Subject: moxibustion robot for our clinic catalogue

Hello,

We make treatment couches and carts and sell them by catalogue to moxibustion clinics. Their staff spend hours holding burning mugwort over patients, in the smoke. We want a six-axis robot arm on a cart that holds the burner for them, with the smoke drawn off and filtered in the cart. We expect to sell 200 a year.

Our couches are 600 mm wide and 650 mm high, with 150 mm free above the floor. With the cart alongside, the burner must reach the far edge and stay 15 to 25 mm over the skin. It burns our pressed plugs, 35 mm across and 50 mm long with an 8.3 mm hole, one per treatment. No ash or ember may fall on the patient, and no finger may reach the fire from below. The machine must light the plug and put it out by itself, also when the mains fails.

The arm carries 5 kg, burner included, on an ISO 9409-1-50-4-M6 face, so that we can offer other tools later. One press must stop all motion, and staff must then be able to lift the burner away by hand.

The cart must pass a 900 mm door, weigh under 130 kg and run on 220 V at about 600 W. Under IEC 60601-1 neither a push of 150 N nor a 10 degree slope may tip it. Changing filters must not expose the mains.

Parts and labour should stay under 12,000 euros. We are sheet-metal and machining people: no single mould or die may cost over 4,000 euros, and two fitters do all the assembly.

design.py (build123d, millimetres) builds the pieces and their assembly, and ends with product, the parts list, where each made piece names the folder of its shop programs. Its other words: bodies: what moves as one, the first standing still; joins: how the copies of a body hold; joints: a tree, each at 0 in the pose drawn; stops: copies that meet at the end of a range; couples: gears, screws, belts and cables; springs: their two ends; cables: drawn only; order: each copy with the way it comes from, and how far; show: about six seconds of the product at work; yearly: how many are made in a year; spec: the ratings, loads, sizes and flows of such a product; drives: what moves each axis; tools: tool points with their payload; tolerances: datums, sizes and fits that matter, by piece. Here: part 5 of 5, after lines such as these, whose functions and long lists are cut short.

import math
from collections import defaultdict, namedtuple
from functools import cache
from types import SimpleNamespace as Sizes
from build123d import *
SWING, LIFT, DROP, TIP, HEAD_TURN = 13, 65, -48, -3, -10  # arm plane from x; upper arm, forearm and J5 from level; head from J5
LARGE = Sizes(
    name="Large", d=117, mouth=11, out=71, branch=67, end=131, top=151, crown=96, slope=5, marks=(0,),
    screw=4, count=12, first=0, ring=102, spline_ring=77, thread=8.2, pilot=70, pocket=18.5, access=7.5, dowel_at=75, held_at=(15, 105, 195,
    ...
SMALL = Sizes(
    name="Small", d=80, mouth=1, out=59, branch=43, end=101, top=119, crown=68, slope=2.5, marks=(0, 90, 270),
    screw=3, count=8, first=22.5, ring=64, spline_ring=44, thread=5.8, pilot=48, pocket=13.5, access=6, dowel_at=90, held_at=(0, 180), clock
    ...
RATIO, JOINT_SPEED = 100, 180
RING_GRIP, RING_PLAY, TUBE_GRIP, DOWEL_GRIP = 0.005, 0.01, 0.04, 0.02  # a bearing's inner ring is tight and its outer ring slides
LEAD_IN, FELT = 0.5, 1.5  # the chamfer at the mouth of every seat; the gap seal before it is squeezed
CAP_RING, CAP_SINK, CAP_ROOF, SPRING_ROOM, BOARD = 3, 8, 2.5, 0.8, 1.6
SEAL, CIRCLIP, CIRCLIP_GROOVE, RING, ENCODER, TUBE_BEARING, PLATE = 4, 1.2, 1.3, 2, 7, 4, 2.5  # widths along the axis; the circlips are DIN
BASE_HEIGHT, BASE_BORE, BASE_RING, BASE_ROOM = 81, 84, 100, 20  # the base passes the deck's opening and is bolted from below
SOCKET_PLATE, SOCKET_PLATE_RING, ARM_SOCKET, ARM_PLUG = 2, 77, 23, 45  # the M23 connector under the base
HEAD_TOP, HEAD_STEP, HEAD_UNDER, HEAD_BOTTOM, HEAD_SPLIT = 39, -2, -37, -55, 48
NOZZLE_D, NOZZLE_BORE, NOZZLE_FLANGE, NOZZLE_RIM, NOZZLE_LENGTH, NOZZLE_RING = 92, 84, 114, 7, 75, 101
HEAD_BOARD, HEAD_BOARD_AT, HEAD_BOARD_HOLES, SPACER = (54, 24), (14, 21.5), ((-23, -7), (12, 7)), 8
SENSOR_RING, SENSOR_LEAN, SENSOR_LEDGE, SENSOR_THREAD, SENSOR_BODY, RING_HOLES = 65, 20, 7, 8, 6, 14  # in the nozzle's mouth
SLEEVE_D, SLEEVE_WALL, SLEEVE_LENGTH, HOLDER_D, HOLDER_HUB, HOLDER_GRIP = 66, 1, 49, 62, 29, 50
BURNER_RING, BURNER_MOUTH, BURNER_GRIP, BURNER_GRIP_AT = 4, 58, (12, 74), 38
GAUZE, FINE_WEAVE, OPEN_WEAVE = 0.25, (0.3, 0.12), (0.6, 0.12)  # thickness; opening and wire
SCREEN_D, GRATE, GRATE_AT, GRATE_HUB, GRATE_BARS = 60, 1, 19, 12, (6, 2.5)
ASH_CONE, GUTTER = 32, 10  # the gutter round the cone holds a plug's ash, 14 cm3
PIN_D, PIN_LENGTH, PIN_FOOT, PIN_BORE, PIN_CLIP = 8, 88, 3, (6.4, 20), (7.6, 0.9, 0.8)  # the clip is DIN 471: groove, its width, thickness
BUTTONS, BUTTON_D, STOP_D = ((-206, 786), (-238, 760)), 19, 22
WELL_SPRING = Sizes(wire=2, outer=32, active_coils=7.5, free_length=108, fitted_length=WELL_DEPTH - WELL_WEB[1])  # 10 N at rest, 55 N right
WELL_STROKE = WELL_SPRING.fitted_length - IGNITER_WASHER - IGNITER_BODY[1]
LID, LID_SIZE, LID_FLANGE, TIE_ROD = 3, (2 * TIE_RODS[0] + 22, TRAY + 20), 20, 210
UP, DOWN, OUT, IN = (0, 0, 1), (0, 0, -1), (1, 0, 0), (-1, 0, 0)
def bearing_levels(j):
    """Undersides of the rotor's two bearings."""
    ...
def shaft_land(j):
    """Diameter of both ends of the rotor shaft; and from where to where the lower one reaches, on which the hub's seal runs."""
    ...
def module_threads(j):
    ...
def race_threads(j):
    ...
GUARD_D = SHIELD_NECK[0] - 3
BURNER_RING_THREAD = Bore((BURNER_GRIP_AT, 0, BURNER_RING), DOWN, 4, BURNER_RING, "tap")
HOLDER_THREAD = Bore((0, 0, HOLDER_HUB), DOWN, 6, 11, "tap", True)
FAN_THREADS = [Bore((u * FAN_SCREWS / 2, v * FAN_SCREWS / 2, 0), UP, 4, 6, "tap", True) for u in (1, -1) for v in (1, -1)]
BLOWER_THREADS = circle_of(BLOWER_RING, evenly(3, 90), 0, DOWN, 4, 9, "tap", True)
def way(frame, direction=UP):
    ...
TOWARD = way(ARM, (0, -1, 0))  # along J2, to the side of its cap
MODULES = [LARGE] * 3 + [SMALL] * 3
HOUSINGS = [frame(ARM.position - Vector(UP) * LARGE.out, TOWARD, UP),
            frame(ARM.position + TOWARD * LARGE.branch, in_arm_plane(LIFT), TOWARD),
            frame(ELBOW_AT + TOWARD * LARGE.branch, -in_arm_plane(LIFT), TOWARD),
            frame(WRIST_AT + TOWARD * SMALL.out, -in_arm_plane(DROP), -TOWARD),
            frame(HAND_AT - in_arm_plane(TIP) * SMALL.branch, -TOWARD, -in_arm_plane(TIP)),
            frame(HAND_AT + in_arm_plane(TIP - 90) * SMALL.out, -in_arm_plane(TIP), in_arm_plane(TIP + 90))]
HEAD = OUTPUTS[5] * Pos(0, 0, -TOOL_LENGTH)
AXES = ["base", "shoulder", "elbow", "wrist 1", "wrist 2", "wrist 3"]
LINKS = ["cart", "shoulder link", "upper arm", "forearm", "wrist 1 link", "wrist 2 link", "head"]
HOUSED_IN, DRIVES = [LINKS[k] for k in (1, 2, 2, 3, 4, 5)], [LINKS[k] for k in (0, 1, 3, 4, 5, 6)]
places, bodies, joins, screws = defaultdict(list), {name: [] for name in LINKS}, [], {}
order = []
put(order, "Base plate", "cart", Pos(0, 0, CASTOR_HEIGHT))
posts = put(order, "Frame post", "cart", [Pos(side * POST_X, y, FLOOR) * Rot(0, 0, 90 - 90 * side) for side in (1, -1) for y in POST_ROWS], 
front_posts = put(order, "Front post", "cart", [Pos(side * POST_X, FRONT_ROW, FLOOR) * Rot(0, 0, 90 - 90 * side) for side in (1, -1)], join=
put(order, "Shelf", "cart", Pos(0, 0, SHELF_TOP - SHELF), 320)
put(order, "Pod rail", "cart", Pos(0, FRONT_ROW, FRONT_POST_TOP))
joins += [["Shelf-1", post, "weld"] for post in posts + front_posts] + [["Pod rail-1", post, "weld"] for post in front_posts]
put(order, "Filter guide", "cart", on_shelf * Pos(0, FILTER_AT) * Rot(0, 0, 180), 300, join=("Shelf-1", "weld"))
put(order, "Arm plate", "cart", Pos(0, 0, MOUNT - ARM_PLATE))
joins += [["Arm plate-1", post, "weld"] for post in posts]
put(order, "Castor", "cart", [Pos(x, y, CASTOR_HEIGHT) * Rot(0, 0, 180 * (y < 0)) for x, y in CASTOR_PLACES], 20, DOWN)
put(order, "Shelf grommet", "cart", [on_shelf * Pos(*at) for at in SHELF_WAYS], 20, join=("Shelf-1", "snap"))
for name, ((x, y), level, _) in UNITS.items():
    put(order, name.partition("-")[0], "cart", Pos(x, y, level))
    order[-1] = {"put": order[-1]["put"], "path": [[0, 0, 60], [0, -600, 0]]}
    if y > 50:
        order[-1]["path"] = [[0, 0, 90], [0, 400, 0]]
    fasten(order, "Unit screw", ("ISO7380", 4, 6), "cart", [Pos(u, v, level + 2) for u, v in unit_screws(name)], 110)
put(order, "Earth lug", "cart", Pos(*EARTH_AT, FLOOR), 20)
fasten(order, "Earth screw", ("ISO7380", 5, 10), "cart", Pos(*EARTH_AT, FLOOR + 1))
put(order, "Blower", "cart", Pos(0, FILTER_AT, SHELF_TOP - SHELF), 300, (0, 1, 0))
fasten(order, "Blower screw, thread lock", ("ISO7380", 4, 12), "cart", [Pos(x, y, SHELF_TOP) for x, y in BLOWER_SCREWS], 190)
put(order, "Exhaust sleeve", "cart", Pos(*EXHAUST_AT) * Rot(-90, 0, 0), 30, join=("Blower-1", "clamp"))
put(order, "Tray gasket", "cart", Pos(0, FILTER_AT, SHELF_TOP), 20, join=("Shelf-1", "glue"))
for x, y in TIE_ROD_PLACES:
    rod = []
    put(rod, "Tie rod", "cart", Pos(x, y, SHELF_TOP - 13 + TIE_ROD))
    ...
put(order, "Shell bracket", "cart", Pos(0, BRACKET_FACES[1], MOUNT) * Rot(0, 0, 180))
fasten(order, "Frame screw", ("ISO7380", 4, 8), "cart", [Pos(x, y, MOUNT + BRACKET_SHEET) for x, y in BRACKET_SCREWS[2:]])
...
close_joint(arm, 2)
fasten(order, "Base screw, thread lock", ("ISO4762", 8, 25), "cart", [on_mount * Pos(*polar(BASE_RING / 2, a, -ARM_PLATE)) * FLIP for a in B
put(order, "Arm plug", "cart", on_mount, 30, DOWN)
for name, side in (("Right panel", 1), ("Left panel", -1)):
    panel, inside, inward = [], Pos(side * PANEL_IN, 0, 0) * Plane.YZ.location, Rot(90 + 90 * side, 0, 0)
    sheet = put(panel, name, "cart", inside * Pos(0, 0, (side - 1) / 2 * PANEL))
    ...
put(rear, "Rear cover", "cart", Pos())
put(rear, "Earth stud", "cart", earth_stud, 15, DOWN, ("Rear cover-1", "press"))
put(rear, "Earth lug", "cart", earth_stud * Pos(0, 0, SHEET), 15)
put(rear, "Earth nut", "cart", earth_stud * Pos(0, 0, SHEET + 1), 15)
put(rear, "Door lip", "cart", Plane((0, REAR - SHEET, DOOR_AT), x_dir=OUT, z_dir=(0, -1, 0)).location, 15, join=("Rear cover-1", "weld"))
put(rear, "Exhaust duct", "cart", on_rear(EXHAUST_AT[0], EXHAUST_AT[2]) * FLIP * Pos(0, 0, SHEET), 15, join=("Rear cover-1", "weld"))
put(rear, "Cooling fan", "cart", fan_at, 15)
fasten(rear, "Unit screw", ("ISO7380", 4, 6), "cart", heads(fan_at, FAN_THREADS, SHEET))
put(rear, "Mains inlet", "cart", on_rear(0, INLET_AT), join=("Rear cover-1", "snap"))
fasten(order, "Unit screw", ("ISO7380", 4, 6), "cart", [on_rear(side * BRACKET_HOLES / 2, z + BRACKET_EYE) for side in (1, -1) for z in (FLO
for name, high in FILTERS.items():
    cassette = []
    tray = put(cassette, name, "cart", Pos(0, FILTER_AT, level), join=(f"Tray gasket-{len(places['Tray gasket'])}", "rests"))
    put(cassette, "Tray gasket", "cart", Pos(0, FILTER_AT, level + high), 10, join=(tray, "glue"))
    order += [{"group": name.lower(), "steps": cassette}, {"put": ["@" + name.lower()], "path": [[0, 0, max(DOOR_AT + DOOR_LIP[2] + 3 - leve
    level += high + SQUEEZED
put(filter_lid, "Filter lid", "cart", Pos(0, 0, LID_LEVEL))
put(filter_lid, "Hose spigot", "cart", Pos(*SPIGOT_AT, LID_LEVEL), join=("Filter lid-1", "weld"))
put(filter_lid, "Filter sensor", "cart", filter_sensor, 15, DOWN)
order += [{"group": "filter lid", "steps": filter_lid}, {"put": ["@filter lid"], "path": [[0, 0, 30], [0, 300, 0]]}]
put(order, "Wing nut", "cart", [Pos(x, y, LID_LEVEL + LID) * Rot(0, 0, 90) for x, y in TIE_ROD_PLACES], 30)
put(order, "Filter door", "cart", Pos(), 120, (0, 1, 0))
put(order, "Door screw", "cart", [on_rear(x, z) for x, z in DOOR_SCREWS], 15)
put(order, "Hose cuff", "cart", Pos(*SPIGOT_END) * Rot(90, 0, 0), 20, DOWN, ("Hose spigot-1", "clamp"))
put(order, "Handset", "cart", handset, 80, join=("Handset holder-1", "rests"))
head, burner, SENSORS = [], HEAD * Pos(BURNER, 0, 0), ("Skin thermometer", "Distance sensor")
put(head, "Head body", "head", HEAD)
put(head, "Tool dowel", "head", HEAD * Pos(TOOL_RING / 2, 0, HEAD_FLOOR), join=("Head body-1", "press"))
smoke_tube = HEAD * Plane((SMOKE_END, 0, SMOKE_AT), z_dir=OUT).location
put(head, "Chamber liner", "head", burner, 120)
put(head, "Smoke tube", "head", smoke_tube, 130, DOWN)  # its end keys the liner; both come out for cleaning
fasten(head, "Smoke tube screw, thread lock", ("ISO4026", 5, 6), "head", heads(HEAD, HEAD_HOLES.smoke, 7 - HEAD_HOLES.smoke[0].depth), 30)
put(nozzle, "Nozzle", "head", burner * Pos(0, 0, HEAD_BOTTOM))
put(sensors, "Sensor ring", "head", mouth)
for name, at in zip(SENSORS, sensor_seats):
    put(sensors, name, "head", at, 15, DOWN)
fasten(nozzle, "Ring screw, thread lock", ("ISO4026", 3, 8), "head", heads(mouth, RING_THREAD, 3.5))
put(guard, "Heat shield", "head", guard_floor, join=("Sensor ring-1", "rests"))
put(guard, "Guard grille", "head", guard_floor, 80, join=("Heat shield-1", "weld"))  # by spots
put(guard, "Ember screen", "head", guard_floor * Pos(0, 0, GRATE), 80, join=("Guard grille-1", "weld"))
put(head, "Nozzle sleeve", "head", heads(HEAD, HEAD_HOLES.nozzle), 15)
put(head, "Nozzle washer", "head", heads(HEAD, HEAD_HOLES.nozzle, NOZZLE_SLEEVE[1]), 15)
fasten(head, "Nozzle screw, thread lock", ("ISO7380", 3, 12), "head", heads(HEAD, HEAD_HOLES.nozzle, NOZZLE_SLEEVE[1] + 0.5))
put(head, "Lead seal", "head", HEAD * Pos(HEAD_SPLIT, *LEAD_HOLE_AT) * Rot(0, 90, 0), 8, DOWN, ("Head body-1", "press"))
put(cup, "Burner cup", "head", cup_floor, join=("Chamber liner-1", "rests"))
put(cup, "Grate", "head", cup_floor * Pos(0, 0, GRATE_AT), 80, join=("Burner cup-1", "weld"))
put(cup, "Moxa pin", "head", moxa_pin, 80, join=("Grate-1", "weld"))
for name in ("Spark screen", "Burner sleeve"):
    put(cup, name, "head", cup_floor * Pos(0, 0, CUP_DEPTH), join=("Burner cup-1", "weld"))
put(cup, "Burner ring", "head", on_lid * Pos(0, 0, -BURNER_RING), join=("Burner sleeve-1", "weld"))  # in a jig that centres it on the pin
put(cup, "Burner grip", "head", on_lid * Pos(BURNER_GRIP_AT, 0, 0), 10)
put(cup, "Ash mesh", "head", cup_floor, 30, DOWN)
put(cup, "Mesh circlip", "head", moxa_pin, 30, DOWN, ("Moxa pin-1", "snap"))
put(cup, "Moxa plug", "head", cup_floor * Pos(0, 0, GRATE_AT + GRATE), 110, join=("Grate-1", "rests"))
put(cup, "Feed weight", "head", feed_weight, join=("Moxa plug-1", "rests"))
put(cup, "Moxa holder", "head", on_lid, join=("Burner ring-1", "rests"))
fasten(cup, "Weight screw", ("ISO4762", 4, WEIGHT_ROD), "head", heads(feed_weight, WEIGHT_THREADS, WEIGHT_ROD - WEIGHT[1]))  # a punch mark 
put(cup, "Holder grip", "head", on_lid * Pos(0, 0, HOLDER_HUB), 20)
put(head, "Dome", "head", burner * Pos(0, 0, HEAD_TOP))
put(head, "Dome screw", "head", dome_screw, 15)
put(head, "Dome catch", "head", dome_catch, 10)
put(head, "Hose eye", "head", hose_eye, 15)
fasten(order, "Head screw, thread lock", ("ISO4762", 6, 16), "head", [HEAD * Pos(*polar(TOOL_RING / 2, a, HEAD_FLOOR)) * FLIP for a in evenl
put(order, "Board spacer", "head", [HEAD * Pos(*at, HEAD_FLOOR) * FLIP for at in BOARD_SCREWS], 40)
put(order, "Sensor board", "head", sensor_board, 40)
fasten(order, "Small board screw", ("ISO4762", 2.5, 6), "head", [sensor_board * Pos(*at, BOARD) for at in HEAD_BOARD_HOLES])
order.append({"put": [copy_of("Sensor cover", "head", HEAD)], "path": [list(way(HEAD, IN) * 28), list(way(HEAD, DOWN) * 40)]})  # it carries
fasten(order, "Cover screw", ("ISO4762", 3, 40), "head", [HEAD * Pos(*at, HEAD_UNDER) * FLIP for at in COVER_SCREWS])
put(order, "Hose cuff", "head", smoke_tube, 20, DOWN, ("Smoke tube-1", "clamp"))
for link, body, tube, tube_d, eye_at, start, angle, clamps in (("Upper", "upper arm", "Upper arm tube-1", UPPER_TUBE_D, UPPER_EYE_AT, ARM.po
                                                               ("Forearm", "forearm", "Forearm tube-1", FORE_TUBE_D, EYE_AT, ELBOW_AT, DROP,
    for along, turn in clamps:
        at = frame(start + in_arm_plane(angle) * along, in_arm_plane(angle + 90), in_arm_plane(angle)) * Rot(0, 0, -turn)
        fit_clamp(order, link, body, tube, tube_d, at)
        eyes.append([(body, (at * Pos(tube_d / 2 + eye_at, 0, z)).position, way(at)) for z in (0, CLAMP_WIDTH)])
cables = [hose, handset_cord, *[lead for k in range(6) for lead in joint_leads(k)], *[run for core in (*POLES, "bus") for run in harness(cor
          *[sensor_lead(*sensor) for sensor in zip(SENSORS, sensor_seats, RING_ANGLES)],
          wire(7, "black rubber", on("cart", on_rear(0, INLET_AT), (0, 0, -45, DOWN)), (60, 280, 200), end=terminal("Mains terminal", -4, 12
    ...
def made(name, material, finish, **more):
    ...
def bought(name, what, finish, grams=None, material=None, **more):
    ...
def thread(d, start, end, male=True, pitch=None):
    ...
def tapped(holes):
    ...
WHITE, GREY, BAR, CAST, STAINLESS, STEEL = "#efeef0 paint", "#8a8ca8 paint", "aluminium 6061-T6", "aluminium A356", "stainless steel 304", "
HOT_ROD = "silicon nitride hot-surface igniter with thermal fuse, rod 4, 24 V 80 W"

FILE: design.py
def ball_bearing(name, number, bore, d, width):
    listed = {"bought": f"BEARING {number}"} if number > 6800 else {"bought": f"ball bearing {number} ZZ {bore} x {d} x {width}", "finish": "steel", "material": "bearing steel 100Cr6"}
    return {f"{name} {side} ring": listed for side in ("outer", "inner")}


def standoff_threads(d, length, stud):
    return [thread(d, 0, -stud), thread(d, length, length - stud - 1, False)]

def module_pieces(j, size, bearings, motor, brake, grams):
    part, g = f"{j.name} ".__add__, iter(grams)
    gear, race = f"strain wave reducer SHG-{size}-{RATIO} component set", f"crossed roller bearing SHF-{size}, {j.gear} outside, sealed"
    motor, brake = f"frameless servo motor {j.stator} x {j.stator_length}, 48 V {motor}", f"spring-applied disc brake 24 V {brake}"
    encoder, bore = f"dual magnetic ring encoder {j.brake}, 17 and 19 bit absolute, 3.3 V", j.tube_bore
    return {**made(part("housing"), CAST, WHITE), **made(part("cap"), BAR, WHITE), **made(part("cap ring"), "silicone", "#d9541e rubber"),
            **made(part("output flange"), BAR, WHITE if j.rim == j.d else "aluminium"), **made(part("cable tube"), BAR, "aluminium"), **made(part("rotor shaft"), "steel C45", "blackened steel"),
            **made(part("bearing shield"), BAR, "aluminium"), **made(part("bearing plate"), BAR, "aluminium"), **made(part("drive board"), "FR4", "green plastic"),
            **bought(part("flexspline"), gear, "steel", next(g), "steel"), **bought(part("circular spline"), gear, "steel", next(g), "steel"), **bought(part("wave generator"), gear, "steel", next(g), "steel"),
            **bought(part("outer race"), race, "steel", next(g), "steel", threads=tapped(module_threads(j))), **bought(part("inner race"), race, "steel", next(g), "steel", threads=tapped(race_threads(j))),
            **bought(part("stator"), motor, "copper", next(g), "steel"), **bought(part("rotor"), motor, "blackened steel", next(g), "steel"),
            **bought(part("brake"), brake, "blackened steel", next(g), "steel"), **bought(part("brake disc"), brake, "steel", next(g), "steel"),
            **bought(part("encoder"), encoder, "black plastic", next(g)), **bought(part("motor encoder ring"), encoder, "blackened steel", next(g)),
            **bought(part("output encoder ring"), encoder, "blackened steel", next(g)),
            **ball_bearing(part("bearing"), bearings[0], j.shaft, j.bearing, j.width), **ball_bearing(part("tube bearing"), bearings[1], j.tube_seat, j.tube_bearing, TUBE_BEARING),
            **bought(part("lip seal"), f"rotary shaft seal {j.shaft} x {j.seal} x {SEAL}", "black rubber", material="rubber NBR"),
            **bought(part("hub seal"), f"rotary shaft seal {shaft_land(j)[0]} x {shaft_land(j)[0] + 6} x {j.hub_seal}", "black rubber", material="rubber NBR"),
            **bought(part("circlip"), f"circlip DIN 471 {j.shaft - 1} x {CIRCLIP}", "blackened steel", material="spring steel"),
            **bought(part("wave spring"), f"bearing preload wave spring {j.bearing}, {j.preload} N at {SPRING_ROOM}, free 2.4", "steel", material="spring steel", flexible=True),
            **bought(part("gap seal"), f"felt ring {j.skirt_bore} x {j.d - 1} x {FELT}", "#b8b8bc paint", material="felt"),
            **bought(part("cable sleeve"), f"nylon tube {bore - 1:g} x {bore:g}, cut to length", "white plastic", material="PA6"),
            **bought(part("lead holder"), f"cable holder M{j.small_screw}, eye at {j.eye_at}, with its tie", "white plastic", material="PA6", threads=[thread(j.small_screw, 0, -6)]),
            **bought(part("pillar"), f"hexagon standoff M{j.small_screw} x {j.pillar}, male and female", "brass", material="brass", threads=standoff_threads(j.small_screw, j.pillar, 6))}


pieces = {
    **module_pieces(LARGE, 25, (6805, 6703), "1.5 N m 470 W 3000 rpm, with thermistor", "2 N m 8 W", (130, 170, 130, 470, 380, 480, 170, 230, 25, 25, 15, 15)),
    **module_pieces(SMALL, 14, (6704, 6701), "0.3 N m 100 W 3000 rpm", "0.4 N m 5 W", (35, 42, 30, 165, 115, 120, 35, 75, 8, 10, 5, 5)),
    **made("Base", BAR, GREY), **made("Tube flange", BAR, "aluminium"), **made("Upper arm tube", "aluminium 6063-T6", WHITE), **made("Flange band", "silicone", "#6f7286 rubber"),
    **made("Elbow", CAST, WHITE), **made("Forearm tube", "aluminium 6063-T6", WHITE), **made("Wrist adapter", BAR, WHITE), **made("Tool flange", BAR, "aluminium"),
    **{k: v for name in ("Upper hose clamp", "Upper clamp strap", "Forearm hose clamp", "Forearm clamp strap") for k, v in made(name, "ASA", "#f4f3f4 plastic").items()},
    **made("Sensor cover", "acetal (POM)", "#f4f3f4 plastic"), **made("Dome", BAR, WHITE), "Clamp nut": {"bought": "ISO10511 M3"},
    **made("Head body", BAR, "aluminium"), **made("Nozzle", "PTFE", "#f4f3f4 plastic"), **made("Chamber liner", "PTFE", "#f4f3f4 plastic"), **made("Sensor board", "FR4", "green plastic"),
    **made("Burner cup", STAINLESS, "stainless steel"), **made("Burner sleeve", STAINLESS, "stainless steel"), **made("Moxa holder", BAR, "aluminium", threads=tapped([HOLDER_THREAD])),
    **made("Grate", STAINLESS, "stainless steel"), **made("Feed weight", STAINLESS, "stainless steel"),
    **made("Burner ring", STAINLESS, "stainless steel", threads=tapped([BURNER_RING_THREAD])), **made("Heat shield", STAINLESS, "stainless steel"), **made("Guard grille", STAINLESS, "stainless steel"),
    **made("Sensor ring", BAR, "aluminium"), **bought("Nozzle sleeve", "spacer sleeve 3.2 x 5 x 5", "stainless steel", material=STAINLESS), "Nozzle washer": {"bought": "ISO7089 M3"},
    **bought("Burner grip", "cylindrical handle 12 x 74 with an M4 stud", "black plastic", 13, "bakelite", threads=[thread(4, 0, -BURNER_RING)]),
    **bought("Mesh circlip", f"circlip DIN 471 {PIN_D} x {PIN_CLIP[2]}, stainless", "stainless steel", material="stainless spring steel 301"),
    **bought("Holder grip", f"cylindrical handle 18 x {HOLDER_GRIP} with an M6 stud", "black plastic", 21, "bakelite", threads=[thread(6, 0, -9)]),
    **bought("Hose cuff", "hose cuff 16 with band clip", "#73778a rubber", 6, "silicone"),
    **made("Moxa pin", STAINLESS, "stainless steel"), **made("Smoke tube", STAINLESS, "stainless steel"),
    **bought("Ash mesh", f"woven stainless gauze cone strainer {ASH_CONE}, openings {FINE_WEAVE[0]}", "stainless steel", 2, STAINLESS),
    **bought("Spark screen", f"woven stainless gauze tube {SCREEN_D}, openings {FINE_WEAVE[0]}", "stainless steel", 3, STAINLESS),
    **bought("Ember screen", f"woven stainless gauze disc {GUARD_D} with a neck, openings {OPEN_WEAVE[0]}", "stainless steel", 2, STAINLESS),
    **bought("Moxa plug", "moxa plug 35 x 50", "#a99468 paint", 18, "cork"),
    **bought("Dome catch", "spring ball plunger M8 x 1, ball 5, 20 N, with a white cap", "#f4f3f4 plastic", 12, threads=[thread(8, 0, -3.4, pitch=1)]), **bought("Dome screw", "thumb screw M3 x 7.5, white head", "#e8e6d8 plastic", 1, threads=[thread(3, 0, -7.5)]),
    **bought("Hose eye", "guide eye M4, 21 inside", "stainless steel", material=STAINLESS, threads=[thread(4, 0, -4.5)]),
    **bought("Skin thermometer", "infrared thermometer array M8, 110 degrees, 3.3 V, I2C", "stainless steel", 4, threads=[thread(SENSOR_THREAD, 0, SENSOR_LEDGE, pitch=1)]),
    **bought("Distance sensor", "multi-zone time-of-flight distance sensor M8, 90 degrees, 3.3 V, I2C", "stainless steel", 4, threads=[thread(SENSOR_THREAD, 0, SENSOR_LEDGE, pitch=1)]),
    **bought("Filter sensor", "suction and temperature sensor M8, 24 V", "stainless steel", 10, threads=[thread(SENSOR_THREAD, 0, SENSOR_LEDGE, pitch=1)]),
    **bought("Board spacer", f"hexagon standoff M2.5 x {SPACER}, male and female", "brass", material="brass", threads=standoff_threads(2.5, SPACER, 5)),
    **bought("Lead seal", "slit sealing insert 10 for two leads", "black rubber", material="silicone"),
    **made("Front shell", "ABS", GREY), **made("Deck", "ABS", GREY), **made("Grip cup", "ABS", GREY), **made("Rear cover", "steel DC01", GREY), **made("Filter door", "steel DC01", GREY), **made("Door lip", "steel DC01", GREY),
    **bought("Door screw", "knurled thumb screw DIN 464 M4 x 8", "stainless steel", material=STAINLESS, threads=[thread(4, 0, -8)]), **made("Handset holder", "ABS", GREY),
    **made("Right panel", "ABS", "#e9e9e6 plastic"), **made("Left panel", "ABS", "#e9e9e6 plastic"), **made("Front deck post", "ABS", "white plastic"), **made("Rear deck post", "ABS", "white plastic"),
    **made("Panel hook", "ABS", "white plastic"), "Holder nut": {"bought": "ISO10511 M3"}, "Socket nut": {"bought": "ISO4035 M12x1"}, "Earth stud": {"bought": "STUD M5x10"}, "Earth nut": {"bought": "ISO4032 M5"},
    **made("Black panel", "acrylic", "#0b0b0d clear"), **made("Display carrier", "ABS", "black plastic"),
    **made("Well rim", BAR, GREY), **made("Well liner", STAINLESS, "stainless steel"), **made("Well gasket", "silicone", "black rubber"),
    **made("Well plate", BAR, "#2b2c36 paint"), **made("Snuffer pad", "silicone", "black rubber"), **made("Well spring", STAINLESS, "stainless steel"),
    **made("Pod post", "ABS", "white plastic"), **bought("Seam seal", "self-adhesive sealing strip 18 x 2, cut to length", "black rubber", material="rubber EPDM"),
    **made("Exhaust duct", STEEL, GREY), **bought("Exhaust sleeve", "reducing sleeve 38 to 35 with band clip", "black rubber", 15, "silicone"),
    **bought("Cooling fan", "axial fan 120 x 25, 24 V 3 W, 120 m3/h", "black plastic", 160, threads=tapped(FAN_THREADS)),
    **made("Socket plate", "aluminium 5052-H32", "aluminium"),
    **bought("Arm socket", "keyed M23 panel socket, 2 power poles of 20 A and 7 signal poles", "chrome", 45, threads=[thread(STOP_D, 0, 10, pitch=1), thread(ARM_SOCKET, -4, SOCKET_PLATE - BASE_ROOM, pitch=1)]),
    **bought("Arm plug", "keyed M23 cable plug with gland, 2 power poles of 20 A and 7 signal poles", "chrome", 80, threads=[thread(ARM_SOCKET, 8, 0, False, 1)]),
    **{k: v for name in ("Base plate", "Frame post", "Front post", "Pod rail", "Shelf", "Arm plate", "Filter lid", "Hose spigot") for k, v in made(name, STEEL, "#55576a paint").items()},
    **made("Filter guide", "steel DC01", "#55576a paint"), **made("Shell bracket", "steel DC01", "zinc steel"), **made("Tray gasket", "foam", "black rubber"),
    **bought("Castor", "locking swivel castor 75, stem M12, 80 kg", "#9a9ca0 plastic", 520, threads=[thread(12, 0, 14)]),
    **bought("Arm supply", "medical power supply 220 V to 48 V 15 A 750 W", "aluminium", 1650), **bought("Auxiliary supply", "medical power supply 220 V to 24 V 18 A 450 W", "aluminium", 1200),
    **bought("Standby supply", "medical uninterruptible supply 220 V 800 W, sealed lead battery, 3 minutes", "black paint", 7500), **bought("Arm fuse", "covered holder with a fuse 15 A 80 V", "grey plastic", 60),
    **bought("Contactor", "safety contactor 48 V 32 A with a mirror contact, coil 24 V 4 W with diode", "grey plastic", 420), **bought("Relay module", "fused relay module, two channels, 24 V 10 A", "green plastic", 90),
    **bought("Brake chopper", "shunt regulator 48 V, opens at 53 V, 50 W mean and 1 kW peak, with thermal cut-out", "aluminium", 300),
    **bought("Mains terminal", "covered terminal block L N PE, 250 V 16 A", "grey plastic", 60),
    **bought("Safety relay", "two-channel safety relay, category 4, no delay, three make contacts and a break contact, 24 V 2 W", "yellow plastic", 200),
    **bought("Buffer battery", "DC uninterruptible supply 24 V 5 A with its own NiMH battery of 0.8 Ah, charger and fuse", "grey plastic", 700),
    **bought("Controller", "robot controller, 24 V 20 W", "black paint", 1700), **bought("Computer", "fanless industrial computer 24 V 25 W", "black paint", 950),
    **bought("Blower", "brushless centrifugal blower with speed trimmer, 24 V 60 W, 3 kPa", "black plastic", 900, threads=tapped(BLOWER_THREADS)),
    **bought("Carbon filter", "activated carbon filter tray 196 x 196 x 98", "black plastic", 1900), **bought("HEPA filter", "H13 filter cassette 196 x 196 x 48", "white plastic", 320),
    **bought("Coarse filter", "G4 tar pad in a frame 196 x 196 x 19", "white plastic", 70), "Tie rod": {"bought": f"ROD M6x{TIE_ROD}"}, "Lid stop nut": {"bought": "ISO7040 M6"}, "Tie rod nut": {"bought": "ISO4032 M6"}, "Wing nut": {"bought": "DIN315 M6"},
    **bought("Igniter", HOT_ROD, "dark grey plastic", 3, "ceramic"), **bought("Igniter body", HOT_ROD, "white plastic", 60, "ceramic", threads=[thread(12, 0, -14, pitch=1)]),
    **bought("Igniter washer", "sealing washer 12 x 24 x 2", "black rubber", material="silicone"), "Igniter nut": {"bought": "ISO4035 M12x1"},
    **bought("Display", "7 inch display module 5 V 3 W", "black plastic", 180),
    **bought("Push button", "stainless push button 19, 24 V", "stainless steel", 30, threads=[thread(BUTTON_D, 0, -14, pitch=1)]),
    **bought("Button nut", "panel nut M19 x 1", "steel", material="brass", threads=[thread(BUTTON_D, 0, 3, False, 1)]), **bought("Button seal", "sealing washer 19 x 22 x 2", "black rubber", material="silicone"),
    **bought("Stop button", "emergency stop button 22, two break contacts, 24 V", "red plastic", 60, threads=[thread(STOP_D, 0, -16, pitch=1)]),
    **{k: v for name in ("Stop button nut", "Panel nut") for k, v in bought(name, "panel nut M22 x 1", "steel", material="brass", threads=[thread(STOP_D, 0, 3, False, 1)]).items()},
    **bought("Release switch", "selector switch 22, sprung back to the middle from both sides, 24 V 2 A", "black plastic", 50, threads=[thread(STOP_D, 0, -16, pitch=1)]),
    **bought("Mains inlet", "snap-in IEC 60320 C14 inlet with switch, filter and two fuses, 250 V 6 A", "black plastic", 70, "PA6 V0"),
    **bought("Shelf grommet", "grommet 24 for a 30 hole", "black rubber", material="rubber EPDM"),
    **bought("Earth lug", "ring terminal M5, protective earth", "brass", material="copper"),
    **bought("Handset", "wired patient handset, six keys, one of them a stop with two break contacts, 24 V", "black plastic", 90), **bought("Handset socket", "M12 panel socket with angled plug, 24 V", "chrome", 30, threads=[thread(12, 0, -12, pitch=1)]),
    "Magnet": {"bought": "MAGNET 20x3"}, "Base dowel": {"bought": "ISO2338 8x20"}, "Tool dowel": {"bought": "ISO2338 6x14"}, "Link dowel": {"bought": "ISO2338 3x8"},
    **{name: {"bought": f"{kind} M{d}x{length}"} for name, (kind, d, length) in screws.items()}}

# Each axis's range, from the pose as drawn. The bare wrist turns 175 to both sides; with this head the controller stops the dome and the hose cuff short of J4's housing
# The controller also keeps the arm off the cart and within the smoke hose's length, and every tool within 800 of J1, where the shoulder holds the head under its rated torque
RANGES = [(middle - swing, middle + swing) for middle, swing in ((-SWING, 175), (90 - LIFT, 175), (LIFT - DROP, 160), (DROP - TIP, 175))] + [(-70, 250), (-100, 108)]
TURNS_ABOUT = [Vector(UP), TOWARD, TOWARD, TOWARD, way(HOUSINGS[4]), way(HOUSINGS[5])]
joints, couples, drives = [], [], []
for k, (name, j, at) in enumerate(zip(AXES, MODULES, HOUSINGS)):
    rotor_body = f"{name} rotor"
    own = next(copy for copy in bodies[rotor_body] if "wave generator" in copy).rpartition("-")[2]
    sense = round(TURNS_ABOUT[k].dot(way(at))) * (1 if HOUSED_IN[k] == LINKS[k] else -1)
    joints += [{"name": name, "type": "hinge", "on": LINKS[k], "moves": LINKS[k + 1], "at": list((at * Pos(0, 0, (j.hat + j.race) / 2)).position), "axis": list(TURNS_ABOUT[k]), "range": list(RANGES[k])},
               {"name": rotor_body, "type": "hinge", "on": HOUSED_IN[k], "moves": rotor_body, "at": list((at * Pos(0, 0, j.floor)).position), "axis": list(way(at))}]
    couples.append({"follows": rotor_body, "drive": name, "ratio": -RATIO * sense, "between": [f"{j.name} wave generator-{own}", f"{j.name} flexspline-{own}"], "unit": True})
    drives.append({"joint": name, "by": [f"{j.name} stator-{own}", f"{j.name} rotor-{own}"], "rated": j.rated, "peak": j.peak, "speed": JOINT_SPEED, "brake": True})
joints.append({"name": "well plate", "type": "slide", "on": "cart", "moves": "well plate", "at": list(well_plate.position), "axis": list(way(well, DOWN)), "range": [0, WELL_STROKE]})


def pose(base, shoulder, elbow, roll=0, turn=0):
    """Wrist 1 keeps the nozzle pointing down."""
    return dict(zip(AXES, (base, shoulder, elbow, -shoulder - elbow, roll, turn)))


def at_well(base, shoulder, elbow, pressed=0):
    """The head is turned aside, leans with the deck and presses the well plate down by that share of its stroke. The moxa is lit 3 short of the end, and the rod cools there; at the end the fire is snuffed."""
    return {**pose(base, shoulder, elbow, 1.77, 107), "wrist 1": round(0.58 - shoulder - elbow, 2), "well plate": round(pressed * WELL_STROKE, 1)}


WAY_DOWN = ((-138.73, 48.19, -40.64), (-138.9, 43.63, -42.89), (-139.08, 38, -44.93), (-139.25, 31.21, -46.69))  # taught points on the well's axis
product = {
    "name": "Moxibustion therapy robot: six-axis arm with burner head on a cart",
    "yearly": 200,
    "pieces": pieces, "bodies": bodies, "joins": joins, "joints": joints, "couples": couples, "drives": drives, "cables": cables, "order": order,
    "stops": [{"joint": "well plate", "at": 0, "between": ["Well plate-1", "Well rim-1"]}, {"joint": "well plate", "at": WELL_STROKE, "between": ["Well plate-1", "Igniter body-1"]}],
    "springs": [{"copy": "Well spring-1", "from": ["well plate", list((well_floor * Pos(0, 0, WELL_SPRING.fitted_length)).position)], "to": ["cart", list(well_floor.position)]}],
    "tools": [{"on": "Tool flange-1", "at": list(HEAD.position), "payload_kg": 5}],
    "show": [{"move": pose(0, 5, 2), "seconds": 0.4}, {"move": pose(0, 0, 0), "seconds": 0.4},
             {"move": pose(-22, -10, 20, 12, -60), "seconds": 1}, {"move": pose(16, -10, 20, -12, 60), "seconds": 1.4},
             {"move": pose(-30, 25, 0, 0, 80), "seconds": 0.8}, {"move": at_well(-138.4, 53.9, -36.4), "seconds": 1.2},
             *[{"move": at_well(*point, k / 3), "seconds": 0.25, "steady": True} for k, point in enumerate(WAY_DOWN)]],
    "spec": {"grams": 118000,  # estimate from the volumes: 22 kg of arm, the rest head and cart
             "volts": 220, "watts": 600, "mates": [["Tool flange-1", "PCD 50"]], "hot": {"Igniter-1": 1100, "Moxa plug-1": 600, "Burner cup-1": 200, "Burner sleeve-1": 150, "Burner ring-1": 110},
             "flows": [{"of": "air", "bar": 0.03, "in": list((burner * Pos(0, 0, HEAD_BOTTOM - NOZZLE_LENGTH + 5)).position), "out": list((smoke_tube * Pos(0, 0, 3)).position), "bore": 4}]},  # through the bypass holes and the gauze; it goes on by hose and filters to the blower
    "tolerances": {f"{j.name} {name}": {"features": [{"at": [d / 2, 0, z + j.width / 2], "size": band} for z in levels]} for j in (LARGE, SMALL) for name, d, band, levels in (
        ("rotor shaft", j.shaft + RING_GRIP, "js5", bearing_levels(j)), ("housing", j.bearing + RING_PLAY, "H6", bearing_levels(j)[:1]), ("bearing shield", j.bearing + RING_PLAY, "H6", bearing_levels(j)[1:]),
        ("cable tube", j.tube_seat + TUBE_GRIP, "h6", [j.flange]))},
}
